**Kick-off: transparent robot hand run by a hydrogen fuel cell**

Schools and science fairs ask us for something that shows a few litres of hydrogen keeping a machine busy for hours. We will make a clear, life-size right hand on a base. Its five digits drum as if on a table, with all the works in view. It grips nothing.

**Use**
- Each digit makes about one stroke a second, and the digits don't all move together.
- Four hours on one filling at 1 W mean, on a 3 V supply, so that pupils can compare it with two dry cells.
- It must take the refills that schools already own: 4 litre hydride canisters, 20 mm across and 52 mm long, with a self-closing M10x1 neck. Their screw-on regulator gives 0.35 bar from an M5 port in a 10 mm hexagon.
- A teacher changes the canister by hand, without tools.
- Escaped hydrogen must not gather near anything that sparks.

**Handling**
- Pupils will push and hold the fingers. Any one fingertip takes a brief 10 N push on its pad. A digit held still must not damage the drive or overload the cell.
- It travels in a case with room for 270 mm height, 160 mm width and 110 mm depth, digits in any position.
- No more than 600 g, canister included.
- Indoor use. Schools have a screwdriver but no soldering iron, so hand and cell must part without one.

**Business**
- 50 a year.
- Selling price about €900, and no more than €5,000 for tooling in the first year.
- We are a small instrument maker with milling, turning and gear cutting, several kinds of 3D printing, and an assembly bench. Outside firms offer moulding, casting, stamping, sheet work, laser cutting, heat treatment, plating and circuit boards. Catalogue parts are a day or two away.

## Design

**What four litres will run**

Five cells at 0.6 V give the 3 V. At 1 W they carry 0.33 A and use 0.33 × 5 / (2 × 96,485) mol/s, which is 11.6 mL a minute. Four litres then last 5.7 hours. At 0.5 A they last only 3.8 hours, so 0.5 A is a ceiling and not a working point.

That settles the drive. Five motors of the small 130 size, each drawing 0.3 A, would want 1.5 A. One motor can run everything if a camshaft shares it out. Cams also fix the order of the digits for good, with no sensors.

**A finger that may be held**

Pinned connecting rods on a crankshaft would be simple, but a finger held shut would then fight the motor. I let each push rod stand on a round eccentric by a flat foot. The cam shuts the finger and a spring round the rod opens it, so a finger held shut just lifts off. The throw is 1.7 mm and the knuckle's crank 5 mm, which gives ±asin(1.7/5), or 40° in all. A link from the knuckle block to the outer segment curls that segment by another 45°, so no drive has to enter the finger.

Now the 10 N push. With the middle finger open, its tip moves about 102 mm per radian of the knuckle: 30 cos 41° + 38 × 2.1. The crank's arm is then 4.7 mm, so the rod sees 10 × 102 / 4.7, about 220 N. The acetal rod is 4.4 x 3 mm and has some 24 mm free between its guides: π² × 2,700 × 9.9 / 24² gives a buckling load near 460 N. The 2 mm crank pin bends at 110 × 5 / 0.785, about 700 MPa, so it is a hardened dowel, good for 1,500 or more.

The thumb's axis is oblique to the camshaft. Its cam slides a yoke, and a follower pin at 6.8 mm radius rides on the yoke's flat top; 3.5 mm of travel swings the thumb 30°. Here the spring folds the thumb in and the cam swings it out. A 10 N push that folds the thumb loads the yoke with about 135 N. I estimate 215 MPa in its narrow spine, which acetal can't bear, so the yoke is 7075 aluminium, which yields near 500. A push on the thumb's pad swings it out instead, off the yoke and onto a stop of its block.

**From 5,600 rpm to one stroke a second**

The motor stands upright in the palm. A worm on 18 teeth turns the drive through the right angle, then 12 to 24 and 12 to 34 carry it up to the camshaft: 102 to 1, or 55 rpm. At 40% efficiency the shaft gets 0.75 × 102 × 0.4 = 31 mN m. The springs ask at most 2.3 N × 1.7 mm per finger. Even if all five digits peaked together, that would be about 20 mN m.

A digit blocked against closing still loads the gears, so the cam wheel drives through a spring-loaded ridge and groove, meant to jump at 25 to 42 mN m. It doesn't relieve a push on a fingertip: near dead centre a cam can't be driven back, and rod, shaft, case and shells must carry that.

The camshaft is 420 stainless hexagon, hardened, then ground to 3.96 mm across flats. The thumb's cam overhangs its bearing by 13 mm: 135 × 13 / 6.46 is about 270 MPa, which is easy for a steel that bears over 1,000 when hardened. Cams and wheels are turned acetal, with pinions and worm in brass. The ring finger's cam is brass too, because it carries the clutch's ridge.

Module 0.5 teeth have 1 mm of working depth, so bearings 0.25 mm out cost a quarter of it. The two halves of the gear case are therefore milled from clear polycarbonate rather than printed. They part in the plane of the three shafts, so the shafts are laid in one by one. Wings carry the camshaft's bearings out toward the outer cams and stand on ledges of the back shell.

**Clear skin without a mould**

The hand's skin has 19 different clear pieces. Even at €2,000 a mould that is €38,000, against an allowance of €5,000. Resin printing and polishing cost more per piece but nothing to start. Each finger segment is printed as two halves with the outside up, so support marks stay inside; pegs align the halves and glue closes them over their pins. The 600 g limit rules out solid pieces: a palm of roughly 80 x 40 x 125 mm would weigh about 0.4 kg alone. Shell walls are 1.7 mm and finger walls 1.5 mm, with ribs where the rods' force returns to the knuckles.

**Hydrogen below, brushes above**

A canister in the palm would make a neat base, but it would put gas beside the motor's brushes. Stack and canister go into the box instead. One above the other would add some 23 mm and nearly use up the case's height, so they lie side by side in a box 75 mm wide. A side window feeds air to the cells, and two roof vents open outside the wrist. The supply lead leaves by the front wall and re-enters at the wrist, so there is no lead opening in the roof under the hand.

The active ring of each cell, 15.5 to 25.8 mm across, is 3.3 cm², so 0.5 A is 150 mA/cm². One hollow tie bolt clamps the stack and feeds it; an acetal manifold round it centres the end plates, separators and membranes. The end plates are laminate, because a metal bolt joins both ends.

Canister, regulator and the socket of a self-closing coupler form one pack, joined by two elbows and a nipple. Jaws on the lower elbow hold the regulator's 10 mm hexagon, so unscrewing a canister puts no torque on the gas threads. The teacher pulls the coupler's sleeve, draws the pack out and changes the canister by hand.

**Wiring and assembly**

A small board beside the drive holds a resettable fuse, a controller and the transistors for motor and sounder. A slide switch works the supply transistor. Three unlike sockets keep the leads from being swapped, and the stack's leads push onto tabs 2.8 and 4.8 mm wide.

Digits, camshaft and gear case are built on the bench. Wrist plate, yoke, drive, fingers, board and sounder go into the back shell from the front; the palm shell closes it, then come the thumb and its cover. The hand is screwed to the box from below, the stack follows, then the lid, and the gas pack slides in last. For service the lid comes off with two screws, and the terminals pull off.

**Check against the brief**

- Height: met, 242 mm of 270 with the middle finger open.
- Width: met, about 140 mm of 160 with the thumb out. A much wider thumb swing would have used up the margin.
- Depth: met, 92.5 mm of 110 from the lid's back to the gas bolts, behind which the curled fingers stay. The feed turns straight back into the box to keep it so.
- Mass: estimated at 420 to 490 g, under 600 g; to be weighed.
- Stroke rate: met by calculation, 55 a minute, with the fingers' cams set in steps of 60°.
- Supply and four hours: met by calculation, 3 V and 5.7 hours at 1 W before losses by bleeding; to be tested.
- Canister, regulator and change by hand: met. The cradle is 20.6 mm wide for the 20 mm canister, the jaws stand 10.1 mm apart for the 10 mm hexagon, and only the sleeve and the M10x1 neck are worked, both by hand.
- Hydrogen away from sparks: not shown yet. The layout keeps gas and brushes apart, but the venting is to be tested before release, also for gas that gets into the hand at the wrist or by the switch's slot.
- Parting hand and cell: met with a screwdriver. A screw above the stack could be reached only with the stack out, and the stack's panel nut takes a 10 mm spanner. All four of the hand's screws therefore stand where a driver passes the stack, one of the front two just left of it, between the terminals. The wrist has to bear that: a 10 N push 183 mm over the roof pulls its two front lugs up with 1,830 / 46, or 40 N. The right lug's half acts some 21 mm from the nearest screw. That is 420 N mm, which over 20 mm of a 1.5 mm floor would be 56 MPa. So the wrist plate's floor is 2.5 mm, for 20 MPa, and the box's roof 2 mm, for an estimated 16 MPa.
- 10 N push: rods, pins and shaft hold by calculation. The gear case's wings, which pass up to 230 N to their ledges, have still to be worked out. I estimate up to 40 MPa in the shells' resin, and 47 MPa in one corner at the thumb, against 50 to 65 MPa that it bears once. To be tested, and never left loaded. Pupils push more than once, and that need is missed: the ribs and that corner must be thickened for repeated pushes; by how much has to be worked out, at some cost in mass.
- Standing firm: missed. A 10 N push 230 mm up tips the hand with 2.3 N m; 4.8 N of weight, some 40 mm from the lid's back edge, holds 0.2 N m. The base needs a table clamp, which must share the 110 g left with the thicker resin. Where it grips has to be worked out, as the lid's rim leaves a jaw less than 3 mm.
- Held digit: to be tested. The motor's 1.5 mN m limit gives 61 mN m at the shaft. With a spring 10 mm long when free, the clutch would jump at 35 to 60 mN m, barely below that, and a stiff one could let the motor stall and leave the fuse to protect the cell. The spring is therefore 8.5 mm long. On top of the ridge it is pressed by 3.6 mm instead of 5.1, so the clutch jumps at 25 to 42 mN m, still above the digits' 20.
- Tooling: no moulds are needed; jigs and broaches are not costed, and must be, against the €5,000.
- Price: not costed. What a hand costs to make at 50 a year has to be set against the €900 before release. Polishing 21 kinds of clear piece, gear case included, is the main risk.

Two clearances are tight by choice, to keep the palm slim: the worm passes the middle wheel by about 1 mm, and the yoke's spine passes the back shell by less than that. Both gaps lose most of that when all plays add up, so they need a look on the first hand.

The model that follows has neither the clamp nor the thicker ribs and thumb corner yet. Both hold up its release.

design.py (build123d, millimetres) builds the pieces and their assembly, and ends with product, the parts list, where each made piece names the folder of its shop programs. Its other words: bodies: what moves as one, the first standing still; joins: how the copies of a body hold; joints: a tree, each at 0 in the pose drawn; loops: pins that close a linkage; couples: gears, screws, belts and cables; springs: their two ends; cables: drawn only; order: each copy with the way it comes from, and how far; show: about six seconds of the product at work; yearly: how many are made in a year; spec: the ratings, loads, sizes and flows of such a product; drives: what moves each axis; tools: tool points with their payload. Part 1 of 4:

FILE: design.py
"""Clear five-finger demonstration hand, run by a five-cell hydrogen fuel cell in its base."""

import cmath
import math
from bisect import bisect
from collections import namedtuple
from functools import cache
from itertools import accumulate

from build123d import *


UP = (Align.CENTER, Align.CENTER, Align.MIN)
DOWN = (Align.CENTER, Align.CENTER, Align.MAX)
RIGHT, LEFT, BACK, FRONT, ABOVE, BELOW = (1, 0, 0), (-1, 0, 0), (0, 1, 0), (0, -1, 0), (0, 0, 1), (0, 0, -1)
FAR = 60  # reach of a cut that goes right through

# Screws and pins
SCREW_D, SCREW_PITCH, SCREW_LONG, SCREW_SHORT = 2, 0.4, 8, 6  # pan-head machine screws, ISO 7045
INSERT_D, INSERT_L = 3, 4  # knurled brass, bonded in wherever a screw goes into printed resin
TAP_DRILL, CLEAR_D, HEAD_ROOM_D, HEAD_H = 1.6, 2.6, 4.8, 1.6
BOSS_D, POST_D = 6.6, 6  # round a screw's head, round its insert
LEAD_IN, FLARE = 0.3, 0.5  # chamfers of bores and pegs, and of printed pockets
PIN_D, THUMB_PIN_D = 2, 3
PIN_END = 0.3  # room beyond each end of a pin, which may be 0.5 over its length
RUN, PRINT_RUN, SEAT_PLAY, TIGHT = 0.1, 0.2, 0.3, 0.05  # play of a cut hole, a printed hole and a printed seat; interference in acetal
PEG_D, PEG_H, PEG_PLAY, PEG_SLOT = 1.8, 1.6, 0.25, 0.6  # two pegs set printed halves to each other: one in a hole, one in a slot

# Base box and its lid
BOX_W, BOX_D, BOX_TOP, BOX_R, BOX_WALL, BOX_ROOF = 75, 54, 47, 5, 1.5, 2
LIP_OUT, LIP_H = 1.2, 2.5  # flange round the box's mouth
LID_H, LID_PLAY = 6.5, 0.25
LID_SCREWS, LID_SEAT, LID_POST_H = ((-4, -21.7), (-4, 21.7)), 1.9, 7.5  # sunk in from below
WINDOW_L, WINDOW_Z = 40, (9, 43)  # lets air in to the stack and stray hydrogen out
FRONT_Y = -BOX_D / 2
# The twin lead leaves by the front wall, so the roof under the hand has no opening by which hydrogen could reach the motor's brushes
LEAD_HOLE, LEAD_HOLE_D, LEAD_THROAT = (-18.4, 29), 3.4, 1.2  # its terminals go in by the canister's hole, and its cores are pressed up through the throat
CRADLE_D, CRADLE_WINDOW, CRADLE_GAP = 20.6, (44, 14), (13, 14)  # guides the canister from wall to wall
VENTS, VENT_D = ((-31, 21), (31, 21)), 4  # let hydrogen out from under the box's roof

# Palm. Rows: height; left and right edge; front and back; fullness; widest line; hollow of the palm; slope of the knuckle row
WALL, SEAM = 1.7, 0.15
PART_Y = -4  # palm shell and back shell meet here, in the plane of the knuckles
WRIST = (-33.5, 34.5, -25, 23, 2.5, -1)
PALM_ROWS = (
    (BOX_TOP, *WRIST, 0, 0),
    (66, *WRIST, 0, 0),
    (80, -33.5, 34.5, -24.5, 21, 2.7, -1, 0, 0),
    (90, -35.5, 35.5, -25, 19.5, 2.9, -1, 0, 0),
    (100, -39.5, 39, -26, 18.5, 3, 0, 1, 0),
    (113, -42, 43, -25.5, 18, 3.2, 0, 3.5, 0),
    (128, -42, 45, -23.5, 17.5, 3.5, 1, 5, 0.02),
    (143, -41.5, 44, -22, 15.5, 3.5, 0, 3.5, 0.08),
    (157, -42.5, 42.5, -20.5, 12, 3.6, -2, 0, 0.14),
    (167, -45, 42, -18.5, 10, 4, -3, 0, 0.17),
    (176, -46.5, 42, -17, 9, 4, -3, 0, 0.17),
)
PALM_ENDS = dict(end=(4.5, "flat"))
HOLLOW_AT, HOLLOW_W = -4, 17  # the hollow of the palm: its middle and its breadth
MOUND_ROWS = (  # the ball of the thumb
    (82, 17, 31, -15, 1, 2.2, -7),
    (92, 9, 41.5, -26, 5, 2.3, -9),
    (100, 5, 49.5, -30, 6, 2.4, -11),
    (112, 2, 56, -33, 6, 2.5, -13),
    (124, 1, 61, -34, 5, 2.6, -14),
    (134, 3, 63.5, -34, 3, 2.7, -15),
    (143, 9, 60, -33, 1, 2.6, -15),
    (157, 17, 50, -28, -3, 2.4, -14),
)
MOUND_ENDS = dict(start=(4, "dome"), end=(9, "dome"))
SHELL_SCREWS = ((-26, 70), (26, 70), (-34.5, 124), (-19.5, 141), (18.7, 150))  # x, z
SHELL_GRIP = 3.5  # palm shell under a screw's head
FRAME_AT, FRAME_W, FRAME_H, FRAME_DEEP = (-32, 124), 13, 12, 2  # a low rib of the palm shell, round the screw under the little finger
SHELL_SPIGOTS, SHELL_SPIGOT_D, SHELL_SPIGOT_H, SHELL_SOCKET_D, SHELL_PLAY = (SHELL_SCREWS[0], SHELL_SCREWS[-1]), 5.4, 1, 8.4, 0.3  # set the shells to each other
RIM_NOTCH_AT, RIM_NOTCH_W, RIM_NOTCH_R = (29.5, 177.3), 13, 3  # behind the index knuckle the back shell ends where its wall is still 0.9 thick
LUG_X, LUG_Z, LUG_W, LUG_H = 14, 53, 9, 3.5  # the wrist plate's lugs, in windows of both shells
GAP_W, GAP_H = 7, 6  # the supply lead's gap at the wrist
PLATE_H, PLATE_WALL, PLATE_FLOOR, NOTCH_W, NOTCH_H = 18, 1.5, 2.5, 16, 8
PANEL_X, PANEL_Z, PANEL_DEEP, LUG_DOT = 22, 56, 0.5, 1.6  # sunk panels of its front leave a sill, and a rib on each side of the notch
PLATE_SCREWS = ((-9, -12), (-9, 12), (-2, -9.5), (9, 12))  # a driver passes the canister's cradle and the stack

# Cams: round eccentrics, keyed on a hexagon shaft
CAM_D, CAM_THROW, CAM_T, CAM_PLAY = 11, 1.7, 5, 0.1
TRACK_W, CAM_RIM = 3.3, 0.65  # coned rims keep a rod's foot on the track, and take the side thrust of its fan
TIMING_AT, TIMING_D = 5, 1.5  # a hole on each cam's throw, by which it is set in phase
HEX, HEX_BORE, HEX_MOUTH = 4, 4.04, 5  # the broached bores: pilot, flats and countersink
HEX_BAR, HEX_PLAY = 4.5, 0.08  # the shaft's six flats are ground from this bar after hardening, to that play in the bores
SHAFT_FLATS = HEX_BORE - HEX_PLAY
SLEEVE_D, SLEEVE_L, SPACER_L, HUB_L = 7.5, 13, 2.5, 12
CLIP_GROOVE_D, CLIP_T, SHAFT_END = 3.2, 0.6, 1.2  # DIN 6799 clips
INNER_CAM = (HUB_L + CAM_T) / 2
OUTER_CAM = INNER_CAM + CAM_T + SLEEVE_L
CAM_X = {"little": -OUTER_CAM, "ring": -INNER_CAM, "middle": INNER_CAM, "index": OUTER_CAM + SPACER_L, "thumb": OUTER_CAM + 2 * SPACER_L + CAM_T}
CAM_PHASE = {"little": 120, "ring": -60, "middle": -120, "index": 180, "thumb": 180}  # throw from upright, in steps of the hexagon
SHAFT_FROM, SHAFT_TO = CAM_X["little"] - CAM_T / 2, CAM_X["thumb"] + CAM_T / 2

# Slip clutch: a spring holds the cam wheel's groove on a ridge of the ring finger's cam. It jumps at 25 to 42 N mm when the motor drives a digit
# against something, which is 0.7 to 2 N at the tip, 9 MPa in the teeth and at most 0.5 A from the stack; the free digits take 12 N mm.
RIDGE_W, RIDGE_H, SLIP_TORQUE = 1.6, 0.6, 0.035  # flanks at 45 degrees; N m
CAM_WHEEL_HUB, CAM_WHEEL_L, CAM_WHEEL_TEETH = 10, 5.5, (0.9, 3.9)
CLUTCH_SLEEVE_D, CLUTCH_SLEEVE_L, CLUTCH_FLANGE_D, CLUTCH_FLANGE_T = SLEEVE_D - 0.05, HUB_L - RIDGE_H - RUN, 9.8, 1
Spring = namedtuple("Spring", "d wire coils free fitted")
CLUTCH_SPRING = Spring(9.4, 0.7, 3, 8.5, HUB_L - CAM_WHEEL_L - CLUTCH_FLANGE_T)

# Digits. In a digit's frame X runs along it, Y toward the palm side and Z along its pins
# A cam shuts each finger by the flat foot of its rod, and a spring opens it; a finger that is bent by hand lifts off its cam
CRANK_R, ROD_Y, STROKE = 5, -4.85, 40  # crank pin, push rod, degrees at the knuckle
FINGER_MOUTH, THUMB_MOUTH, OVERRUN = (-115, 128), (-106, 110), 2.5  # a base segment's back edge when open and front edge when shut; the block stops it so much further on
CAM_Y, CAM_Z = PART_Y - ROD_Y, 128
ROD_T, ROD_W, ROD_EYE, ROD_TAIL_W, ROD_HEEL, ROD_FILLET = 3, 4.4, 2.4, 9.4, 1.5, 1  # it buckles at 450 N or more
GUIDE_W, FORK_W, GUIDE_MOUTH = 5.2, 3.5, 6.4  # the rod's way through its block, in which it may rock by a degree
FOOT_RIB_X, FOOT_RIB_Z, FOOT_POST_X, FOOT_POST_W, FOOT_PLAY = (-19.5, 32.5), (137.5, 139.3), (-27, -25.2), 12, 0.2  # guides that keep the rods' feet over their cams
RETURN_SPRING = Spring(7.7, 0.5, 7, 17, 11)
SPRING_SOCKET_D, SPRING_FLOOR = 8.2, -13
COLLAR_X, COLLAR_Y, COLLAR_W, COLLAR_EDGE = (-20, -12), (-10.5, 6), 13, 0.4
CRADLE_WEB, CRADLE_LIP, CRADLE_R = 2.8, 3.5, 0.8  # the rod's force pulls the collar against the lips
GUSSET_T, GUSSET_L, GUSSET_Y = 1.4, 18, (-5, -15)  # ribs from each cradle down the back shell
NECK_W, NECK_Y, FORK_X, EYE_R, BLOCK_FILLET = 9, -8.5, -5, 3.5, 1.8
LINK_T, LINK_W, LINK_EYE, ANCHOR_L, THUMB_ANCHOR_L = 3, 2.8, 2.1, 8, 6
SIDE_PLAY, SKIN, RIB = 0.25, 1.5, 1.2
GROOVE_W, GROOVE_DEEP, GROOVE_PITCH = 1, 0.35, 3.5  # ribs of the finger pads
CREASES, CREASE_Y = (16, 19), -4.5  # across the back of a finger, measured from its tip

Linkage = namedtuple("Linkage", "anchor anchor_angle crank crank_angle cheek knuckle_pin joint_pin room")
FINGER_LINKAGE = Linkage(4.7, 97, 4.2, -130, NECK_W / 2 + SIDE_PLAY, 16, 14, 7.7)
THUMB_W = 13
THUMB_LINKAGE = Linkage(4.7, 60, 4.5, -118, THUMB_W / 2 + SIDE_PLAY, 28, 18, 11.3)


def oval(x, back, front, half):
    """A row of a digit: place along it, its back and its pad side, half its width."""
    return (x, back, front, -half, half, 2.6, 0)


# length between the joints; angles at the knuckle and at the middle joint when open; rows of both segments
Digit = namedtuple("Digit", "length rest bend base outer linkage")
MIDDLE = Digit(30, -5, 41,
               (oval(-10, -10, 10, 9.6), oval(5, -10, 10, 9.6), oval(17, -9.2, 9.6, 9.3), oval(27, -8.7, 8.7, 9.6), oval(38.7, -8.7, 8.7, 9.6)),
               (oval(-9, -9, 9, 9.7), oval(3, -9.5, 8.8, 9.8), oval(19, -11.2, 5.8, 9.6), oval(30, -9.6, 6, 8.9), oval(42, -6.8, 6.8, 7.8)), FINGER_LINKAGE)
FINGER = Digit(28, -3, 46,  # index and ring finger
               (oval(-10, -10, 10, 9.6), oval(5, -10, 10, 9.6), oval(16, -9.2, 9.6, 9.4), oval(25, -8.7, 8.7, 9.7), oval(36.7, -8.7, 8.7, 9.7)),
               (oval(-9, -9, 9, 9.8), oval(3, -9.5, 8.8, 10), oval(17, -11.2, 6, 9.7), oval(26, -9.8, 6.2, 8.9), oval(37, -6.8, 6.8, 7.8)), FINGER_LINKAGE)
LITTLE = Digit(22, 8, 35,
               (oval(-9.5, -9.5, 9.5, 9.2), oval(4, -9.5, 9.5, 9.2), oval(12, -8.8, 9, 8.9), oval(19, -8.3, 8.3, 8.9), oval(30.3, -8.3, 8.3, 8.9)),
               (oval(-8.5, -8.5, 8.5, 9), oval(3, -8.9, 8.3, 9), oval(13, -9.8, 6, 8.7), oval(21, -8.4, 6, 8), oval(30, -6, 6, 6.8)), FINGER_LINKAGE)
THUMB = Digit(38, -15, 26,
              (oval(-13.3, -13.3, 13.3, 11), oval(6, -13.3, 13.3, 11), oval(20, -12.8, 13, 11), oval(34, -11.5, 11.5, 10.8), oval(49.5, -11.5, 11.5, 10.8)),
              (oval(-11.6, -11.6, 11.6, 11), oval(2, -11.6, 11.4, 11), oval(11, -9.6, 9.6, 10), oval(20, -7.8, 7.6, 8.8), oval(29, -6.4, 5.6, 7.4)), THUMB_LINKAGE)
TIP_R = 7
THUMB_LIP_X, THUMB_LIP_R = 7, 11.5  # the back of the thumb's outer segment ends on this arc, where its wall is still 0.9 thick

# Each finger: its sizes, the middle of its cam, the height of its knuckle, how far it is fanned out
Finger = namedtuple("Finger", "digit cam_x z fan")
FINGERS = {
    "index": Finger(FINGER, CAM_X["index"], 175.5, 1),
    "middle": Finger(MIDDLE, CAM_X["middle"], 176.5, 2.5),
    "ring": Finger(FINGER, CAM_X["ring"], 172, 9),
    "little": Finger(LITTLE, CAM_X["little"], 163, 14),
}

# Thumb: its base joint, the way its pins point, and its lean from upright at mid stroke
THUMB_AT, THUMB_AXIS, THUMB_LEAN = (46, -17, 132), (0.18, -0.95, -0.26), 29.5
THUMB_SHUT = 15  # its spring folds it in, and its cam swings it out
FOLLOWER_R, FOLLOWER_L = 6.8, 20
# The yoke pushes the follower pin 17 behind the thumb's middle. A pad on the back cheek carries both pins out toward it,
# and the pivot pin runs on into a bearing of the back shell, which lies in the yoke's plane
PIVOT_FRONT, PAD_BACK, PAD_D, PAD_EDGE, PAD_RELIEF, PAD_PHASE = 9.5, -13, 7.2, 1, 0.8, 75
OUTBOARD_AT, OUTBOARD_D, OUTBOARD_PLAY, OUTBOARD_END = -13.8, 8, 0.3, 0.8
YOKE_PIN_AT, YOKE_LIP, YOKE_BACK, YOKE_TAIL, YOKE_TAIL_W, YOKE_GUIDE = 9.3, 3, 1.9, -20.2, 4, (-18.5, -11.5)
YOKE_JAW, YOKE_SPINE = 2.7, 2.3  # in aluminium: 10 N on the thumb presses its upper jaw with 135 N. The spine clears the back shell when the tail leans in its guide
THUMB_SPRING, THUMB_SEAT_X, THUMB_COLLAR_X, THUMB_COLLAR_Y = (2, -6.9, -1), -9, (-22, -15), (-12, 5)
THUMB_POST, THUMB_POST_D, THUMB_POST_H = (-17.5, -3.5), 5, 5.5  # palm shell and cover each reach into the block, and take the 120 N that would draw it out
LEVER_PEG, LEVER_PEG_D = 15, 3
LAYER_Z = (ROD_T + RUN) / 2  # lever and link lie side by side in the thumb's fork
COVER_SCREWS = ((-17, 10.5, 2), (-29, -9, 5))  # X, Y and height of the seat, in the thumb's frame
HEEL_RIBS, HEEL_Y, HEEL_Z = (33, 37.5, 42), -22, (85, 108)  # stiffen the cover
# The shelf flares into the inner wall of the thumb's ball. It ends blunt where the shells' parting would thin it, and webs carry it on to the outer wall
SHELF = ((-14, 14), (-9, 45), (-18.5, 45), (-20, 14), (-24, 6), (-24, -9), (-14, -14))

# Gearing: worm 1 to 18, then 12 to 24 and 12 to 34, which makes 102 to 1
MODULE, SHIFT, BACKLASH, WORM_BACKLASH = 0.5, 0.3, 0.06, 0.03
WORM_WHEEL_Z, PINION_Z, MID_WHEEL_Z, CAM_WHEEL_Z = 18, 12, 24, 34
WORM_PITCH_D, WORM_L, WORM_GAP = 5.5, 8.5, 2.5  # the worm ends short of the middle wheel, also when its thrust lifts the rotor
HELIX = math.degrees(math.asin(MODULE / WORM_PITCH_D))
LEAD = math.pi * MODULE / math.cos(math.radians(HELIX))
FACE, PINION_FACE, MID_FACE, MID_HUB_D, MID_NOSE_D, MID_NOSE_L = 4, 3.4, 3.2, 6, 4.8, 1  # the nose clears the cam wheel when the clutch jumps
AXLE_D, AXLE_SEAT_D, AXLE_SEAT_L, BEARING_D, JOURNAL_D = 2.8, 3, 7.4, 2, 1.94
UPPER_Z = CAM_Z - MODULE * (PINION_Z + CAM_WHEEL_Z) / 2
LOWER_Z = UPPER_Z - MODULE * (PINION_Z + MID_WHEEL_Z) / 2
MOTOR_Y, MOTOR_Z = CAM_Y - (WORM_PITCH_D + WORM_WHEEL_Z * LEAD / math.pi) / 2, 100
MOTOR_D, MOTOR_FLATS, MOTOR_L, MOTOR_CAP, MOTOR_TABS = 20, 15, 25, 5, 3  # the 130 size
MOTOR_SHAFT, MOTOR_SHAFT_L, MOTOR_BOSS, MOTOR_BOSS_H, MOTOR_TAIL, MOTOR_TAIL_H, MOTOR_TAB_X = 2, WORM_GAP + WORM_L, 6, 1.6, 10, 2, 6.6  # the worm is set flush with the shaft's end

# Drive case: milled, because teeth of module 0.5 lose their overlap when the shafts part by 0.25
CASE_W, CASE_ROOM, CASE_WALL, CASE_EDGE, POCKET_R = 27, HUB_L + 2 * CAM_T + 0.5, 1.6, 1.5, 2.3
MOTOR_BAY, WORM_BAY = (MOTOR_Z - MOTOR_L - 0.15, MOTOR_Z + 0.05), (MOTOR_Z + 2, MOTOR_Z + 13.5)
CASE_BOTTOM, CASE_TOP, CASE_FLARE = MOTOR_BAY[0] - CASE_WALL, CAM_Z + 7.5, 0.6
GEAR_ROOM, MOTOR_ROOM, MOTOR_RECESS = 9.5, CAM_Y - MOTOR_Y + (MOTOR_FLATS + RUN) / 2, MOTOR_Y + (MOTOR_FLATS + RUN) / 2 - CAM_Y  # depths from the parting
CASE_STEP, CASE_BULGE = WORM_BAY[1] + CASE_WALL, WORM_BAY[0] - CASE_WALL  # where the front half steps in, and the back half out
CASE_BROW, BROW_DEEP = CAM_Z + 3, CASE_WALL + 0.4  # above it the front is open, to let the rods' feet in
EAR_X, EAR_W, EAR_T, EAR_Z, EAR_R, EAR_FILLET = 16, 5.4, 2.5, (88, 110), 1.8, 3.2  # the lower screws go on into the back shell
CASE_PEG_Z, CASE_PEG_D, CASE_PEG_H, CASE_PEG_HOLE = 95, 2.4, 2.2, 2.5
CASE_BOSS_Z, CASE_BOSS_Y, CASE_BOSS_D = 95, -21.5, 6.4
BOSS_TAPPED, BOSS_DRILLED = 5.3, 6.1
CASE_POSTS = ((-EAR_X, EAR_Z[0]), (EAR_X, EAR_Z[0]))
WING_X, WING_Z, WING_T = 23.5, 118, 5.5  # wings carry the camshaft's seats out to the outer cams
WING_SCREW, WING_SINK_D, WING_GRIP = (121.3, 19.5), 4.4, 4  # z and x of a screw under each seat, which keeps its split shut
LEDGES_X, LEDGE_H, LEDGE_NOSE, LEDGE_R = ((-WING_X, -16.5), (17, 26)), 7.7, 2, 2  # ledges of the back shell take a push on a digit, up to 230 N, from the wings
# Two ties carry the ledges' ribs on from the rods' guide, through a screw post, into the cradles: x, front at the guide, top
LEDGE_TIES, TIE_FRONT = (((-21, -17), 3, 151), ((15, 21.5), 8, 157)), 1
SADDLE_X, SADDLE_HOOK = (11.5, 13.5), 4.5  # its hooks over the case

# Board, on edge beside the drive. Its X runs from front to back, its Y up
BOARD_AT, BOARD_W, BOARD_H, BOARD_T = (21, -10, 76), 24, 34, 1.6
# Three unlike side-entry connectors, so that no lead fits another's socket; the stack's leaves its middle pole empty
# pins across it; width, height and length of the socket, from its pins to its mouth, its wall; pin and hole; the plug inside and outside
Connector = namedtuple("Connector", "pins w h length mouth wall pin hole plug_in plug_out")
PH_2 = Connector((-1, 1), 5.9, 4.8, 7.6, 6.25, 0.6, 0.6, 0.75, 4.8, 2)  # JST PH
PH_3 = PH_2._replace(pins=(-2, 0, 2), w=7.9)
PICOBLADE_2 = Connector((-0.625, 0.625), 4.25, 3.5, 5.5, 4.45, 0.5, 0.35, 0.5, 3, 1)  # Molex PicoBlade
CONNECTORS, SOCKET_Y = {"motor": PH_2, "supply": PH_3, "sounder": PICOBLADE_2}, {"motor": 12, "supply": 20, "sounder": 28}
SOCKET_X = {name: c.mouth + 0.05 for name, c in CONNECTORS.items()}  # their mouths stand at the board's front edge
KEY_W, PLUG_GRIP, LEG_L = 1.3, 0.01, 3  # a plug's key and its light friction fit; a socket's pins
SWITCH_AT, SWITCH_L, SWITCH_W, SWITCH_H, SWITCH_LEVER, SWITCH_TRAVEL = (21.6, 20), 8.6, 4.4, 4.5, 8, 2  # the lever stands 5 out of the back shell
SWITCH_PINS, SWITCH_LEGS, SWITCH_PIN_HOLE, SWITCH_LEG_HOLE = (-2, 0, 2), (-4.1, 4.1), 0.9, 1.5
SOUNDER_AT, SOUNDER_D, SOUNDER_H, SOUNDER_RIM, SOUNDER_GASKET, SOUNDER_TRAY, SOUNDER_FLOOR, SOUNDER_CUP = (-27, PART_Y, 102), 28, 5, 2, 0.6, 2.6, 22, 13.5
SOUNDER_PAD = (SOUNDER_FLOOR + SOUNDER_CUP) / 4
SUPPLY_LEAD, THIN_LEAD = 1.4, 0.9

# Fuel cell stack. Its Z runs from the rear end plate to the front one
STACK_X, STACK_Z, STACK_D, CELLS = 18.5, 25, 35, 5
CELL_D, CELL_BORE, END_T = 33, 10, 4.6
# The tie bolt is drawn up until the stack has its length: 900 N, of which 500 N squeeze the electrodes by a fifth (1.2 MPa) and the rest the seals
SEPARATOR_T, COLLECTOR_T, MEMBRANE_T, AIR_PLATE_T = 0.3, 0.5, 0.05, 0.85
FUEL_FREE, FUEL_T, AIR_FREE, AIR_T = 0.75, 0.6, 0.5, 0.4  # the two electrodes, free and squeezed
FUEL_D, AIR_BORE = 25.8, 15.5  # leave the seals room to spread: the inner one fills 82% of its gland
OUTER_SEAL_BORE, OUTER_SEAL_T, INNER_SEAL_D, INNER_SEAL_T = 27, 0.8, 14, 1.5  # 40 Shore A, at their free thickness; squeezed by 25% and 17%
GASKET_D, GASKET_T, GASKET_SEAT_D, GASKET_GAP = 15, 1, 17, 0.8  # in a recess of the end plate
CELL_T = FUEL_T + MEMBRANE_T + AIR_T + AIR_PLATE_T
STACK_L = 2 * (END_T + COLLECTOR_T) + CELLS * (CELL_T + SEPARATOR_T) - SEPARATOR_T
MINUS_TAB, PLUS_TAB, TAB_L = 2.8, 4.8, 6.5  # flat tabs to DIN 46244, of two widths so that the leads can't be swapped
TAB_DETENTS = {MINUS_TAB: (1.3, 1.8), PLUS_TAB: (1.4, 3.4)}  # the hole that a terminal catches in, and its place from the tip
TAB_X, TAB_ARM, TAB_SHOULDER, TERMINAL_L = -21.5, (8, 13), 3, 14.5
# The manifold runs through both end plates: its full section stands 1.1 over the last collector before the layers are squeezed
MANIFOLD_W, MANIFOLD_L, MANIFOLD_BORE, MANIFOLD_PORT, MANIFOLD_NOSE, PORT_IN = 7.8, STACK_L - 0.4, 5.2, 2, 0.6, 3.2
M5, M5_PITCH, M5_CORE = 5, 0.8, 4.2  # all gas ports are M5
BOLT_END, GAS_BORE, CROSS_BORE, WAIST_D = 5.5, 1.5, 1.2, 4
NUT_HEX, FRONT_NUT_H, BOLT_HEAD_H, HEAD_HEX_H, HEAD_PORT_D, HEAD_TAPPED, HEAD_DRILLED = 14, 6, 9, 3, 8, 5, 6.5
NUT_RIB_L, NUT_RIB_H = 8, 3  # two ribs of the box hold the front nut's flats
SPIGOT_D, SPIGOT_L, FINE_PITCH = 8, 5, 0.75
O_RING, O_SEAT_D, O_SEAT_H = (10, 1), 12.5, 0.75  # bore and cord; its recess in the end plate
STACK_Y = FRONT_Y + BOX_WALL + FRONT_NUT_H + STACK_L

# Gas supply. Canister, regulator, elbows and the coupler's socket are one pack, which comes out by hand when the socket's sleeve is pulled.
# The socket then shuts itself, and so does the canister's neck as it is unscrewed. All beyond the regulator is at 0.035 MPa
GAS_X, CANISTER_Z, COUPLER_Z = -24, 17, 37
CANISTER_D, CANISTER_L, CANISTER_OUT, NECK_D, NECK_L = 20, 52, 1, 10, 4
PROBE_RING, PROBE_BORE = (3, 1), 4.6  # the regulator's probe seals in the neck two turns before it lifts the valve
PORT_Y = -48.5  # faces of the regulator and the coupler
FLANGE_D, FLANGE_T, BULKHEAD_FLATS, BULKHEAD_L, BULKHEAD_PAD_D = 14, 1.5, 7, 6.5, 12.5  # the plug's flats keep it from turning in the wall
NOSE_D, NOSE_L, SOCKET_D, SOCKET_HEX, SOCKET_HEX_L = 5, 9.5, 8, 9, 5
GRIP_D, GRIP_RIBS, GRIP_TRAVEL = 10, 4, 2
ELBOW_W, ELBOW_L, ELBOW_UP, ELBOW_DOWN, ELBOW_EDGE, ELBOW_BORE = 11, 10, 5.5, 8, 1.5, 5.2
ELBOW_CAP, ELBOW_CAP_H = 7, 2
ELBOW_TOP = ELBOW_UP + ELBOW_CAP_H
WASHER_D, WASHER_T = 8, 0.5
FITTING_HEX, BANJO_HEAD = 10, 3
# Elbows and nipple are silver-brazed into one bridge, on a jig with a pin for each bolt, and plated afterwards. Two jaws of the lower
# elbow hold the regulator's hexagon, so the torque of a canister change, 2 N m at most, passes no gas thread and no washer
NIPPLE_H, NIPPLE_NECK_D, NIPPLE_BORE, SOCKET_BORE, SOCKET_DEEP, BRAZE_GAP = 3, 8, 4, 7, 4.2, 0.1
JAW_L, JAW_GAP, REGULATOR_HEX_L = 3, FITTING_HEX + RUN, 4.5
BARB_HEX, BARB_AXIS, BARB_FROM, BARB_TO, TUBE_D, TUBE_BORE, TUBE_BEND = 7, 6.5, 4.5, 10.5, 4, 2.5, 20


# ---------------------------------------------------------------- Sculpted bodies
def section(x, y0, y1, z0, z1, n, mid, hollow, lean, side):
    """The outline across X: y0 to y1 wide at height mid, z0 to z1 high; n is 2 for an ellipse, more for a fuller one."""
    y, half, edges = (y0 + y1) / 2, (y1 - y0) / 2, []
    for high, dent in ((z1 - mid, 0), (z0 - mid, hollow)):
        fine = []
        for k in range(401):
            t = k * math.pi / 400
            rise = abs(math.sin(t)) ** (2 / n) if 0 < k < 400 else 0
            across = y + half * math.copysign(abs(math.cos(t)) ** (2 / n), math.cos(t))
            fine.append(Vector(x + lean * across, across, mid + rise * (high + dent * math.exp(-(((across - HOLLOW_AT) / HOLLOW_W) ** 2)))))
        run = [0, *accumulate((b - a).length for a, b in zip(fine, fine[1:]))]
        spots = [(bisect(run, s := run[-1] * k / 12) - 1, s) for k in range(1, 12)]
        points = [fine[0], *(fine[i] + (fine[i + 1] - fine[i]) * ((s - run[i]) / (run[i + 1] - run[i])) for i, s in spots), fine[-1]]
        ways = [Vector(0, 0, math.copysign(run[-1] / 12, way * high)) for way in (1, -1)]
        edges.append(Edge.make_spline(points, ways, parameters=list(range(13)), scale=False))
    return Wire([edges[0], Edge.make_line(edges[0] @ 1, edges[0] @ 0)] if side else edges)


def rounded(row, depth, how):
    """Rows that close an end: a "dome", a "barrel" about Z, or "flat" with a rounded edge."""
    x, y0, y1, z0, z1, n, mid, *rest = row
    y, out = (y0 + y1) / 2, []
    for f in (0.12, 0.2, 0.3, 0.4, 0.5, 0.6, 0.7, 0.8, 0.87, 0.93, 0.97, 0.99, 1):
        out_by = math.sqrt(1 - f * f)
        fy, fz = {"dome": (f, f), "barrel": (f, (1 - out_by**n) ** (1 / n)), "flat": (1, 1)}[how]
        edge = abs(depth) * (1 - f) * (how == "flat")
        out.append((x + depth * (1 - out_by), y + (y0 - y) * fy + edge, y + (y1 - y) * fy - edge, mid + (z0 - mid) * fz + edge, mid + (z1 - mid) * fz - edge, n, mid, *rest))
    return out


def even(rows, count):
    """Rows at even steps, on curves through the given ones that never overshoot them."""
    steps = [math.hypot(b[0] - a[0], max(abs(v - u) for u, v in zip(a[1:5], b[1:5]))) for a, b in zip(rows, rows[1:])]
    rates = [[(v - u) / h for u, v in zip(a, b)] for a, b, h in zip(rows, rows[1:], steps)]
    slopes = [rates[0], *([2 * p * q / (p + q) if p * q > 0 else 0 for p, q in zip(a, b)] for a, b in zip(rates, rates[1:])), rates[-1]]
    out = []
    for i in range(count):
        s, k = i * sum(steps) / (count - 1), 0
        while k < len(steps) - 1 and s > steps[k]:
            s, k = s - steps[k], k + 1
        t, h = s / steps[k], steps[k]
        out.append([(1 + 2 * t) * (1 - t) ** 2 * a + t * (1 - t) ** 2 * h * p + t * t * (3 - 2 * t) * b + t * t * (t - 1) * h * q for a, b, p, q in zip(rows[k], rows[k + 1], slopes[k], slopes[k + 1])])
    return out


def body(rows, wall=0.0, start=None, end=None, half=False, count=22, at=Plane.XY):
    """A smooth solid along X through the rows; with a wall, the room inside it; as a half, what lies above Z = 0."""
    rows = [(*row, 0, 0)[:9] for row in rows]
    near = [(rows[max(k - 1, 0)], rows[min(k + 1, len(rows) - 1)]) for k in range(len(rows))]
    rows = [(r[0], *(r[i] + wall * math.hypot(1, (b[i] - a[i]) / (b[0] - a[0])) * (1 if i % 2 else -1) for i in range(1, 5)), *r[5:]) for r, (a, b) in zip(rows, near)]
    for way, how in ((1, start), (-1, end)):
        first, *rest = rows[::way]
        first = (first[0] + way * (wall if how else -bool(wall)), *first[1:])
        rows = ((rounded(first, way * max(how[0] - wall, 1), how[1]) if how else [first]) + rest)[::way]
    sink = 0.3 * bool(half and wall)  # a half's room reaches past the parting
    return Solid.make_loft([at * section(*r[:6], r[6] - sink, *r[7:], half) for r in even(rows, count)])


UPRIGHT = Plane((0, 0, 0), x_dir=(0, 0, 1), z_dir=(0, 1, 0))


@cache
def palm(wall=0.0):
    return body(PALM_ROWS, wall, count=36, at=UPRIGHT, **PALM_ENDS)


@cache
def mound(wall=0.0):
    return body(MOUND_ROWS, wall, count=26, at=UPRIGHT, **MOUND_ENDS)


def across(y):
    """A plane square to y, with the product's x and z as its own X and Y; it faces the front."""
    return Plane.XZ.offset(-y)


def block_between(xs, ys, zs, mode=Mode.ADD):
    with Locations((min(xs), min(ys), min(zs))):
        Box(abs(xs[1] - xs[0]), abs(ys[1] - ys[0]), abs(zs[1] - zs[0]), align=Align.MIN, mode=mode)


def rounds(plane, places, d, length, mode=Mode.ADD):
    """Bosses or holes that start on the plane and run along its normal, or against it."""
    with Locations(*[plane.location * Pos(*place) for place in places]):
        Cylinder(d / 2, abs(length), align=UP if length > 0 else DOWN, mode=mode)


def turned(profile):
    """Revolves corners (diameter, z) about Z."""
    with BuildSketch(Plane.XZ) as half:
        Polygon(*[(d / 2, z) for d, z in profile], align=None)
    revolve(half.sketch, axis=Axis.Z)


def stepped(plane, places, profile, mode=Mode.ADD):
    """Bosses or holes of corners (diameter, height over the plane)."""
    with BuildPart() as shape:
        turned([(0, profile[0][1]), *profile, (0, profile[-1][1])])
    with Locations(*[plane.location * Pos(*place) for place in places]):
        add(shape.part, mode=mode)


def pegs_on(plane, places, d, length, tip=LEAD_IN):
    stepped(plane, places, [(d, 0), (d, length - math.copysign(tip, length)), (d - 2 * tip, length)])


def countersinks(plane, places, d, way=-1):
    """Cones of 90 degrees, d wide on the plane, that point against its normal or along it."""
    stepped(plane, places, [(d, 0), (1, way * (d - 1) / 2)], Mode.SUBTRACT)


def insert_seats(plane, places, way=-1):
    """A seat for the insert and its glue, and room for the screw's tip beyond."""
    d, tip = INSERT_D + PRINT_RUN, SCREW_D + SEAT_PLAY
    stepped(plane, places, [(d + 2 * LEAD_IN, 0), (d, way * LEAD_IN), (d, way * INSERT_L), (tip, way * INSERT_L), (tip, way * (INSERT_L + 2.2))], Mode.SUBTRACT)


def peg_holes(plane, places, d, depth):
    """A round hole for the first peg, and a slot toward it for the second."""
    with BuildSketch(plane) as holes:
        with Locations(places[0]):
            Circle(d / 2)
        with Locations(places[1]):
            SlotCenterToCenter(PEG_SLOT, d, rotation=angle_of(complex(*places[1]) - complex(*places[0])))
    extrude(holes.sketch, amount=depth, mode=Mode.SUBTRACT)


# ---------------------------------------------------------------- Motion of the digits
def polar(r, degrees):
    return cmath.rect(r, math.radians(degrees))


def xy(point):
    return (point.real, point.imag)


def angle_of(point):
    return math.degrees(cmath.phase(point))


def reach(centre, radius, other, length):
    """The point at that radius from the centre that a link of that length reaches from the other point."""
    way = other - centre
    return centre + cmath.rect(radius, cmath.phase(way) + math.acos((radius**2 + abs(way) ** 2 - length**2) / (2 * radius * abs(way))))


def rod_length(finger):
    """From the eye to the middle of the foot."""
    return round((finger.z - CAM_Z - CAM_D / 2) / math.cos(math.radians(finger.fan)), 1)


def rod_rise(finger, phase):
    """How far the eye stands past the knuckle while the foot is on its cam."""
    return (CAM_Z + CAM_D / 2 + polar(CAM_THROW, phase).real - finger.z) / math.cos(math.radians(finger.fan)) + rod_length(finger)


def rod_seat(name):
    """From the eye to the shoulder that the spring stands on."""
    return round(rod_rise(FINGERS[name], CAM_PHASE[name]) - SPRING_FLOOR + RETURN_SPRING.fitted, 2)


def knuckle_flex(finger, phase):
    return STROKE / 2 + math.degrees(math.asin(rod_rise(finger, phase) / CRANK_R))


def crank_pin(flex):
    return polar(CRANK_R, flex - STROKE / 2 - 90)


def anchor(linkage):
    return polar(linkage.anchor, linkage.anchor_angle)


def link_length(d):
    return round(abs(polar(d.length, d.rest) + polar(d.linkage.crank, d.rest + d.linkage.crank_angle) - anchor(d.linkage)), 2)


def curl(d, flex):
    """The middle joint's place, its link pin's place and its angle from open, for an angle at the knuckle."""
    joint = polar(d.length, d.rest + flex)
    pin = reach(joint, d.linkage.crank, anchor(d.linkage), link_length(d))
    return joint, pin, angle_of((pin - joint) / polar(1, d.rest + flex + d.linkage.crank_angle))


def finger_frame(finger):
    fan = math.radians(finger.fan)
    x = finger.cam_x - (finger.z - CAM_Z - CAM_D / 2) * math.tan(fan)
    return Plane((x, PART_Y, finger.z), x_dir=(-math.sin(fan), 0, math.cos(fan)), z_dir=(math.cos(fan), 0, math.sin(fan)))


THUMB_WAY = Vector(THUMB_AXIS).normalized()
THUMB_FRAME = Plane(THUMB_AT, x_dir=Vector(-math.cos(math.radians(THUMB_LEAN)), 0, math.sin(math.radians(THUMB_LEAN))).cross(THUMB_WAY), z_dir=THUMB_WAY)
YOKE_FRAME = Plane((CAM_X["thumb"], CAM_Y, CAM_Z), x_dir=THUMB_WAY.cross(Vector(1, 0, 0)), z_dir=(1, 0, 0))  # the yoke slides square to both axes


def yoke_rise(phase):
    return polar(CAM_THROW, phase).real / YOKE_FRAME.x_dir.Z


def follower_angle(phase):
    """Where the thumb's follower pin stands about the base joint."""
    up = YOKE_FRAME.x_dir
    above = up.dot(THUMB_FRAME.origin - YOKE_FRAME.origin)
    return angle_of(complex(up.dot(THUMB_FRAME.x_dir), up.dot(THUMB_FRAME.y_dir))) + math.degrees(math.acos((YOKE_PIN_AT + yoke_rise(phase) - above) / FOLLOWER_R))


FOLLOWER = polar(FOLLOWER_R, follower_angle(CAM_PHASE["thumb"]))


def flex_at(name, phase):
    """A digit's angle at its base, from open."""
    if name == "thumb":
        return THUMB_SHUT - THUMB.rest + follower_angle(phase) - follower_angle(CAM_PHASE[name])
    return knuckle_flex(FINGERS[name], phase)


def full_flex(d):
    return (THUMB_SHUT - d.rest if d is THUMB else STROKE) + OVERRUN


def full_bend(d):
    return d.bend + curl(d, full_flex(d))[2]


# ---------------------------------------------------------------- Fingers and thumb
def swing(centre, degrees, radius):
    """The room that a round-ended segment takes about its joint, at that angle."""
    SlotCenterPoint(xy(centre + polar(FAR / 2, degrees)), xy(centre), 2 * radius)


def base_pegs(d):
    return [(10.5, d.base[1][1] + 3), (d.length - 11.5, d.base[2][2] - 2.8)] if d is not THUMB else [(15, -9.6), (22, 9.6)]


def outer_pegs(d):
    return [(d.outer[0][2] + 4.5, d.outer[2][1] + 3.6), (d.outer[-1][0] - 9, -1)]


@cache
def base_half(d):
    """One side of a base segment: a barrel at the knuckle, and a tongue at the middle joint."""
    k, barrel, tongue, ear = d.linkage, d.base[0][2], d.base[-1][2], 0.94 * d.outer[0][2] + 0.35
    ends = dict(start=(barrel, "barrel"), end=(tongue, "barrel"), half=True)
    crank = xy(crank_pin(0) / polar(1, d.rest))
    with BuildPart() as room:
        add(body(d.base, SKIN, **ends))
        with BuildSketch(Plane.XY.offset(k.cheek - SKIN)):
            swing(d.length, full_bend(d), ear + RIB)
        extrude(amount=FAR, mode=Mode.SUBTRACT)
        rounds(Plane.XY.offset(k.cheek), [(0, 0)], 2 * k.room - 0.8 if d is not THUMB else 18, FAR, Mode.SUBTRACT)
        rounds(Plane.XY.offset(k.cheek - NECK_W / 2 + LINK_T / 2), [(d.length, 0)], PIN_D + 2.8, FAR, Mode.SUBTRACT)  # guides the link
        rounds(Plane.XY.offset(-1), base_pegs(d), PEG_D + 2.4, FAR, Mode.SUBTRACT)
    with BuildPart() as half:
        add(body(d.base, **ends))
        add(room.part, mode=Mode.SUBTRACT)
        with BuildSketch(Plane.XY.offset(k.cheek)):  # room for the outer segment's ear
            swing(d.length, full_bend(d), ear)
        extrude(amount=FAR, mode=Mode.SUBTRACT)
        with BuildSketch():  # mouth for the knuckle block
            back, front = (THUMB_MOUTH[0] - d.rest, THUMB_MOUTH[1] - THUMB_SHUT) if d is THUMB else (FINGER_MOUTH[0] - d.rest, FINGER_MOUTH[1] - STROKE - d.rest)
            Polygon((0, 0), xy(polar(FAR, front)), (-FAR, 0), xy(polar(FAR, back)), align=None)
            Circle(k.room)
        extrude(amount=k.cheek, both=True, mode=Mode.SUBTRACT)
        with BuildSketch():  # the link pin swings in this slot
            with BuildLine():
                path = CenterArc((d.length, 0), k.crank, k.crank_angle - 2, full_bend(d) - d.bend + 4)
            SlotArc(path, PIN_D + 0.6)
        extrude(amount=FAR, mode=Mode.SUBTRACT)
        rounds(Plane.XY, [(d.length, 0)], PIN_D + PRINT_RUN, FAR, Mode.SUBTRACT)
        if d is THUMB:
            rounds(Plane.XY, [(0, 0)], THUMB_PIN_D + RUN, PIVOT_FRONT, Mode.SUBTRACT)
        else:
            rounds(Plane.XY, [(0, 0)], PIN_D + RUN, k.knuckle_pin / 2 + PIN_END, Mode.SUBTRACT)
            rounds(Plane.XY, [crank], PIN_D + RUN, k.joint_pin / 2 + PIN_END, Mode.SUBTRACT)
    return half.part


@cache
def outer_half(d):
    """One side of an outer segment: an ear at the middle joint, a fixed crook, a ribbed pad, a creased back and a nail."""
    k, barrel, tip, tongue = d.linkage, d.outer[0][2], d.outer[-1][0], d.base[-1][2] + 0.4
    ends = dict(start=(barrel, "barrel"), end=(TIP_R, "dome"), half=True)
    ribs = 2 if d is THUMB else 3
    with BuildPart() as room:
        add(body(d.outer, SKIN, **ends))
        with BuildSketch(Plane.XY.offset(k.cheek - 1)):
            Circle(barrel + 1)
        extrude(amount=FAR, mode=Mode.SUBTRACT)
        rounds(Plane.XY.offset(-1), outer_pegs(d), PEG_D + 2.4, FAR, Mode.SUBTRACT)
    with BuildPart() as marks:
        with BuildSketch(Plane.XY.offset(-0.2)):
            with Locations((tip - 8.5 - GROOVE_PITCH * (ribs - 1) / 2, FAR / 2 - 2)), GridLocations(GROOVE_PITCH, 0, ribs, 1):
                Rectangle(GROOVE_W, FAR)
            if d is not THUMB:
                with Locations(*[(tip - x, CREASE_Y - FAR / 2) for x in CREASES]):
                    Rectangle(GROOVE_W, FAR)
        extrude(amount=FAR)
        with BuildSketch(across(-3.2)):  # nail
            with Locations((tip - 8, 0)):
                RectangleRounded(10.5, 10, 4)
            split(bisect_by=Plane.XZ.offset(0.2), keep=Keep.BOTTOM)
        extrude(amount=FAR)
        add(body(d.outer, GROOVE_DEEP, **ends), mode=Mode.SUBTRACT)
    with BuildPart() as half:
        add(body(d.outer, **ends))
        add(marks.part, mode=Mode.SUBTRACT)
        add(room.part, mode=Mode.SUBTRACT)
        with BuildSketch():  # room for the base segment's tongue
            swing(0, 180 - full_bend(d), tongue)
            with Locations((5.5 if d is THUMB else 3.5, 0)):
                Rectangle(FAR, FAR, align=(Align.MAX, Align.CENTER))
        extrude(amount=k.cheek + SIDE_PLAY, both=True, mode=Mode.SUBTRACT)
        if d is THUMB:
            with BuildSketch(Plane.XZ):  # a blunt lip over the tongue
                Rectangle(2 * tongue, 2 * (k.cheek + SIDE_PLAY))
                with Locations((THUMB_LIP_X + THUMB_LIP_R, 0)):
                    Circle(THUMB_LIP_R, mode=Mode.SUBTRACT)
            extrude(amount=FAR, mode=Mode.SUBTRACT)
        rounds(Plane.XY, [(0, 0), xy(polar(k.crank, k.crank_angle - d.bend))], PIN_D + RUN, k.joint_pin / 2 + PIN_END, Mode.SUBTRACT)
    return half.part


def with_sockets(half, pegs):
    with BuildPart() as piece:
        add(half)
        peg_holes(Plane.XY, pegs, PEG_D + PEG_PLAY, PEG_H + 0.4)
    return piece.part


def with_pegs(half, pegs):
    with BuildPart() as piece:
        add(half.mirror(Plane.XY))
        pegs_on(Plane.XY, pegs, PEG_D, PEG_H)
    return piece.part


def make_finger_base_right():
    return with_sockets(base_half(FINGER), base_pegs(FINGER))


def make_finger_base_left():
    return with_pegs(base_half(FINGER), base_pegs(FINGER))


def make_finger_tip_right():
    return with_sockets(outer_half(FINGER), outer_pegs(FINGER))


def make_finger_tip_left():
    return with_pegs(outer_half(FINGER), outer_pegs(FINGER))


def make_middle_finger_base_right():
    return with_sockets(base_half(MIDDLE), base_pegs(MIDDLE))


def make_middle_finger_base_left():
    return with_pegs(base_half(MIDDLE), base_pegs(MIDDLE))


def make_middle_finger_tip_right():
    return with_sockets(outer_half(MIDDLE), outer_pegs(MIDDLE))


def make_middle_finger_tip_left():
    return with_pegs(outer_half(MIDDLE), outer_pegs(MIDDLE))


def make_little_finger_base_right():
    return with_sockets(base_half(LITTLE), base_pegs(LITTLE))


def make_little_finger_base_left():
    return with_pegs(base_half(LITTLE), base_pegs(LITTLE))


def make_little_finger_tip_right():
    return with_sockets(outer_half(LITTLE), outer_pegs(LITTLE))


def make_little_finger_tip_left():
    return with_pegs(outer_half(LITTLE), outer_pegs(LITTLE))


def make_thumb_base_front():
    return with_sockets(base_half(THUMB), base_pegs(THUMB))


def make_thumb_base_back():
    lever_back, follower = -LAYER_Z - ROD_T / 2, FOLLOWER / polar(1, THUMB_SHUT)
    cam = posed(THUMB_FRAME, THUMB, flex_at("thumb", PAD_PHASE)).base.inverse() * crosswise(CAM_Z, CAM_X["thumb"], PAD_PHASE) * Pos(CAM_THROW, 0)
    with BuildPart() as pad:
        with BuildSketch(Plane.XY.offset(-THUMB_LINKAGE.cheek)):
            SlotCenterPoint(xy(follower / 2), xy(follower), PAD_D)
        extrude(amount=PAD_BACK + THUMB_LINKAGE.cheek)
        chamfer(pad.edges().group_by(Axis.Z)[0], PAD_EDGE)
    with BuildPart() as piece:
        add(with_pegs(base_half(THUMB), base_pegs(THUMB)))
        add(pad.part)
        with Locations(cam):  # a scallop clears the cam where it passes closest
            Cylinder(RIM_D / 2 + PAD_RELIEF, CAM_T + 2 * PAD_RELIEF, mode=Mode.SUBTRACT)
        rounds(Plane.XY.offset(lever_back), [(LEVER_PEG, 0)], LEVER_PEG_D + 3, -7)
        pegs_on(Plane.XY.offset(lever_back), [(LEVER_PEG, 0)], LEVER_PEG_D - PRINT_RUN, ROD_T - 0.3)  # the lever turns the thumb by this peg
        rounds(Plane.XY, [(0, 0)], THUMB_PIN_D + RUN, -FAR, Mode.SUBTRACT)
        rounds(Plane.XY, [xy(follower)], THUMB_PIN_D + PRINT_RUN, -FAR, Mode.SUBTRACT)
    return piece.part


def make_thumb_tip_front():
    return with_sockets(outer_half(THUMB), outer_pegs(THUMB))


def make_thumb_tip_back():
    return with_pegs(outer_half(THUMB), outer_pegs(THUMB))


def rounded_outline(corners):
    """A face from corners (x, y, radius)."""
    with BuildSketch() as outline:
        Polygon(*[c[:2] for c in corners], align=None)
        for x, y, r in corners:
            if r:
                fillet(outline.vertices().sort_by_distance((x, y, 0))[0], r)
    return outline.sketch


def stop_corner(r, degrees, radius):
    return (*xy(polar(r, degrees)), radius)


OPEN_STOP, SHUT_STOP = FINGER_MOUTH[0] - OVERRUN, FINGER_MOUTH[1] + OVERRUN
STOP_ROOT = stop_corner(FINGER_LINKAGE.room, OPEN_STOP, 1)
BLOCK_OUTLINE = ((COLLAR_X[0], COLLAR_Y[0], 0.8), (COLLAR_X[1], COLLAR_Y[0], 0.8), (COLLAR_X[1] + 4, NECK_Y, 3), stop_corner(9.6, OPEN_STOP, 0.3), STOP_ROOT, (STOP_ROOT[0], -EYE_R, BLOCK_FILLET),
                 (EYE_R, -EYE_R, 3.4), (EYE_R, 2.2, 2), (0.2, 7.6, 2.2), stop_corner(6.5, SHUT_STOP, BLOCK_FILLET), stop_corner(10, SHUT_STOP, 0.3), (COLLAR_X[1], COLLAR_Y[1], 3), (COLLAR_X[0], COLLAR_Y[1], 0.8))

BLOCK_HOLES = (((0, 0), PIN_D + RUN), (xy(anchor(FINGER_LINKAGE)), PIN_D - TIGHT))


def make_knuckle_block():
    """A collar that the shells hold, with the push rod's guide and its spring's socket, and a fork for the knuckle with a stop each way."""
    rod_line = Plane((COLLAR_X[0], ROD_Y, 0), x_dir=(0, 1, 0), z_dir=(1, 0, 0))
    with BuildPart() as block:
        extrude(rounded_outline(BLOCK_OUTLINE), amount=COLLAR_W / 2, both=True)
        for side in (1, -1):
            block_between((COLLAR_X[1], FAR), (-FAR, FAR), (side * NECK_W / 2, side * FAR), Mode.SUBTRACT)
        with BuildSketch(Plane.XZ):  # the shoulders' edges clear the cradle's fillets
            with Locations((COLLAR_X[1], COLLAR_W / 2), (COLLAR_X[1], -COLLAR_W / 2)):
                RegularPolygon(COLLAR_EDGE, 4)
        extrude(amount=FAR, both=True, mode=Mode.SUBTRACT)
        block_between((FORK_X, FAR), (-FAR, FAR), (-FORK_W / 2, FORK_W / 2), Mode.SUBTRACT)
        with BuildSketch(rod_line):
            Rectangle(GUIDE_W, FORK_W)
        extrude(amount=FORK_X - COLLAR_X[0], mode=Mode.SUBTRACT)
        rounds(rod_line, [(0, 0)], SPRING_SOCKET_D, SPRING_FLOOR - COLLAR_X[0], Mode.SUBTRACT)
        countersinks(rod_line.offset(SPRING_FLOOR - COLLAR_X[0]), [(0, 0)], GUIDE_MOUTH, 1)
        for place, d in BLOCK_HOLES:  # the anchor pin is pressed in flush with the countersunk side
            rounds(Plane.XY.offset(-FAR / 2), [place], d, FAR, Mode.SUBTRACT)
            countersinks(Plane.XY.offset(NECK_W / 2), [place], PIN_D + 2 * LEAD_IN)
    return block.part


def rod_outline(name):
    """From the crank's eye, past the spring's seat, to a broad tail whose heels ride up on the cam as the finger is put in."""
    finger = FINGERS[name]
    seat, foot = -rod_seat(name), -rod_length(finger) - ROD_T / 2 * math.tan(math.radians(finger.fan)) - RUN
    side = [(0, ROD_W / 2, 0), (seat, ROD_W / 2, ROD_FILLET), (seat, ROD_TAIL_W / 2, 0.4), (foot, ROD_TAIL_W / 2, ROD_HEEL)]
    with BuildSketch() as outline:
        add(rounded_outline(side + [(x, -y, r) for x, y, r in side[::-1]]))
        Circle(ROD_EYE)
        fillet(outline.vertices().filter_by(lambda v: abs(v.Y) > 1 and abs(math.hypot(v.X, v.Y) - ROD_EYE) < 1e-4), ROD_FILLET)
    return outline.sketch


def push_rod(name):
    """Its foot is cut to the finger's fan, and so lies square on the cam."""
    finger = FINGERS[name]
    level = polar(1, finger.fan)
    with BuildPart() as rod:
        extrude(rod_outline(name), amount=ROD_T / 2, both=True)
        split(bisect_by=Plane((-rod_length(finger), 0, 0), z_dir=(level.real, 0, level.imag)))
        Cylinder((PIN_D + RUN) / 2, ROD_T, mode=Mode.SUBTRACT)
        countersinks(Plane.XY.offset(ROD_T / 2), [(0, 0)], PIN_D + 2 * LEAD_IN)
    return rod.part


def make_index_push_rod():
    return push_rod("index")


def make_middle_push_rod():
    return push_rod("middle")


def make_ring_push_rod():
    return push_rod("ring")


def make_little_push_rod():
    return push_rod("little")


def link_outline(d):
    with BuildSketch() as outline:
        with Locations((0, 0), (link_length(d), 0)):
            Circle(LINK_EYE)
        Rectangle(link_length(d), LINK_W, align=(Align.MIN, Align.CENTER))
        fillet(outline.vertices().filter_by(lambda v: abs(abs(v.Y) - LINK_W / 2) < 0.01), 2)
    return outline.sketch


def coupling_link(d):
    with BuildPart() as link:
        extrude(link_outline(d), amount=LINK_T / 2, both=True)
        rounds(Plane.XY.offset(-LINK_T), [(0, 0), (link_length(d), 0)], PIN_D + RUN, FAR, Mode.SUBTRACT)
    return link.part


def make_coupling_link():
    return coupling_link(FINGER)


def make_middle_coupling_link():
    return coupling_link(MIDDLE)


def make_little_coupling_link():
    return coupling_link(LITTLE)


def make_thumb_coupling_link():
    return coupling_link(THUMB)


THUMB_OPEN_STOP = THUMB_MOUTH[0] - OVERRUN
THUMB_SHUT_STOP = round((FOLLOWER * polar(1, OVERRUN)).imag - THUMB_PIN_D / 2, 1)  # the edge that the follower pin comes down on
THUMB_STOP_ROOT = stop_corner(9.2, THUMB_OPEN_STOP, 2)
THUMB_BLOCK_OUTLINE = ((THUMB_COLLAR_X[0], THUMB_COLLAR_Y[0], 0.8), stop_corner(THUMB_COLLAR_Y[0] / polar(1, THUMB_OPEN_STOP).imag, THUMB_OPEN_STOP, 0.3), THUMB_STOP_ROOT, (THUMB_STOP_ROOT[0], -3.4, BLOCK_FILLET),
                       (3.4, -3.4, 3.3), (5.6, 5.4, 2.2), (2.3, 7, 2.2), (-1.3, THUMB_SHUT_STOP, BLOCK_FILLET), (-13, THUMB_SHUT_STOP, BLOCK_FILLET),
                       (THUMB_COLLAR_X[1], THUMB_COLLAR_Y[1], 0.8), (THUMB_COLLAR_X[0], THUMB_COLLAR_Y[1], 0.8))
THUMB_FORK = 2 * ROD_T + 3 * RUN


def make_thumb_block():
    pins = [(0, 0), xy(anchor(THUMB_LINKAGE))]
    with BuildPart() as block:
        extrude(rounded_outline(THUMB_BLOCK_OUTLINE), amount=THUMB_W / 2, both=True)
        block_between((THUMB_SEAT_X, FAR), (-FAR, FAR), (-THUMB_FORK / 2, THUMB_FORK / 2), Mode.SUBTRACT)
        rounds(Plane.YZ.offset(THUMB_SEAT_X), [THUMB_SPRING[1:]], SPRING_SOCKET_D, FAR, Mode.SUBTRACT)
        rounds(Plane.XY.offset(-FAR / 2), [THUMB_POST], THUMB_POST_D + PRINT_RUN, FAR, Mode.SUBTRACT)
        rounds(Plane.XY.offset(-FAR / 2), pins[:1], THUMB_PIN_D + RUN, FAR, Mode.SUBTRACT)
        rounds(Plane.XY, pins[1:], PIN_D - TIGHT, FAR, Mode.SUBTRACT)  # the anchor pin is pressed in flush
        for place, d in zip(pins, (THUMB_PIN_D, PIN_D)):
            countersinks(Plane.XY.offset(THUMB_W / 2), [place], d + 2 * LEAD_IN)
    return block.part


def lever_outline():
    x, y, _ = THUMB_SPRING
    low, high = y - RETURN_SPRING.d / 2 - 0.15, y + RETURN_SPRING.d / 2 + 0.8
    pad = [(x, high, ROD_FILLET), (x, y + 1.7, ROD_FILLET), (x - 2.5, y + 1.5, 0.5), (x - 2.5, y - 1.5, 0.5), (x, y - 1.7, ROD_FILLET), (x, low, 0), (x + 2.5, low + 0.4, 1)]
    return rounded_outline([(-8.4, 2.4, 2.6), (-3.4, -2.9, 2), *pad, (12, -3, 3), (20.5, -0.5, 3.5), (18.5, 10, 3.5), (-7.4, 8.6, 2.6)])


LEVER_HOLES = (((0, 0), THUMB_PIN_D + RUN), (xy(FOLLOWER), THUMB_PIN_D - TIGHT), (xy(polar(LEVER_PEG, THUMB_SHUT)), LEVER_PEG_D))


def make_thumb_lever():
    """The thumb's drive link: it carries the follower pin, pressed in flush, and the pad of the return spring."""
    with BuildPart() as lever:
        extrude(lever_outline(), amount=ROD_T / 2, both=True)
        for place, d in LEVER_HOLES:
            rounds(Plane.XY.offset(-ROD_T), [place], d, FAR, Mode.SUBTRACT)
            countersinks(Plane.XY.offset(ROD_T / 2), [place], d + 2 * LEAD_IN)
    return lever.part


def yoke_outline():
    """A fork for the cam, a flat top that the follower pin rests on, and a tail that the back shell guides."""
    fork = (CAM_D + CAM_PLAY) / 2
    top, foot, back = YOKE_PIN_AT - THUMB_PIN_D / 2, -fork - YOKE_JAW, -YOKE_BACK - fork - YOKE_SPINE
    tail, level = YOKE_LIP - YOKE_TAIL_W, complex(-YOKE_FRAME.x_dir.Y, YOKE_FRAME.x_dir.Z)
    with BuildSketch() as outline:
        add(rounded_outline([(YOKE_TAIL, YOKE_LIP, 0.8), (YOKE_TAIL, tail, 0.8), (foot, tail, 1.2), (foot, back, 7.3), (top, back, 7), (top, YOKE_LIP, FLARE)]))
        SlotCenterPoint(xy(YOKE_LIP * level), xy(-YOKE_BACK * level), 2 * fork, mode=Mode.SUBTRACT)
        for x, radius in ((fork + 1, FLARE), (1 - fork, 2 * FLARE)):  # the lips lead the cam in
            fillet(outline.vertices().sort_by_distance((x, YOKE_LIP, 0))[0], radius)
    return outline.sketch


def make_thumb_yoke():
    with BuildPart() as yoke:
        extrude(yoke_outline(), amount=ROD_T / 2, both=True)
    return yoke.part


def make_return_spring():  # the room that its coils take
    return ring(RETURN_SPRING.d, RETURN_SPRING.d - 2 * RETURN_SPRING.wire, RETURN_SPRING.fitted)


@cache
def dowel(d, length):
    with BuildPart() as pin:
        Cylinder(d / 2, length, align=UP)
        chamfer(pin.edges().filter_by(GeomType.CIRCLE), d / 10)
    return pin.part


# ---------------------------------------------------------------- Shells
def knuckle_pocket(d):
    """The opening in which a base segment swings."""
    r, half = d.base[0][2] + 0.5, d.base[0][4] + 0.75
    back, front = polar(1, d.rest - 1), polar(1, d.rest + full_flex(d))
    with BuildPart() as pocket:
        with BuildSketch():
            with BuildLine():
                ThreePointArc(xy(-1j * r * back), xy(-r * cmath.sqrt(back * front)), xy(1j * r * front))
                Polyline(xy(1j * r * front), xy((FAR + 1j * r) * front), xy((FAR - 1j * r) * back), xy(-1j * r * back))
            make_face()
        extrude(amount=half, both=True)
        fillet(pocket.edges().filter_by(lambda e: abs(e.center().Z) > half - 0.01 and e.center().X < 0.7 * FAR), 0.7 * r)
    return pocket.part


@cache
def thumb_pocket():
    return THUMB_FRAME * knuckle_pocket(THUMB)
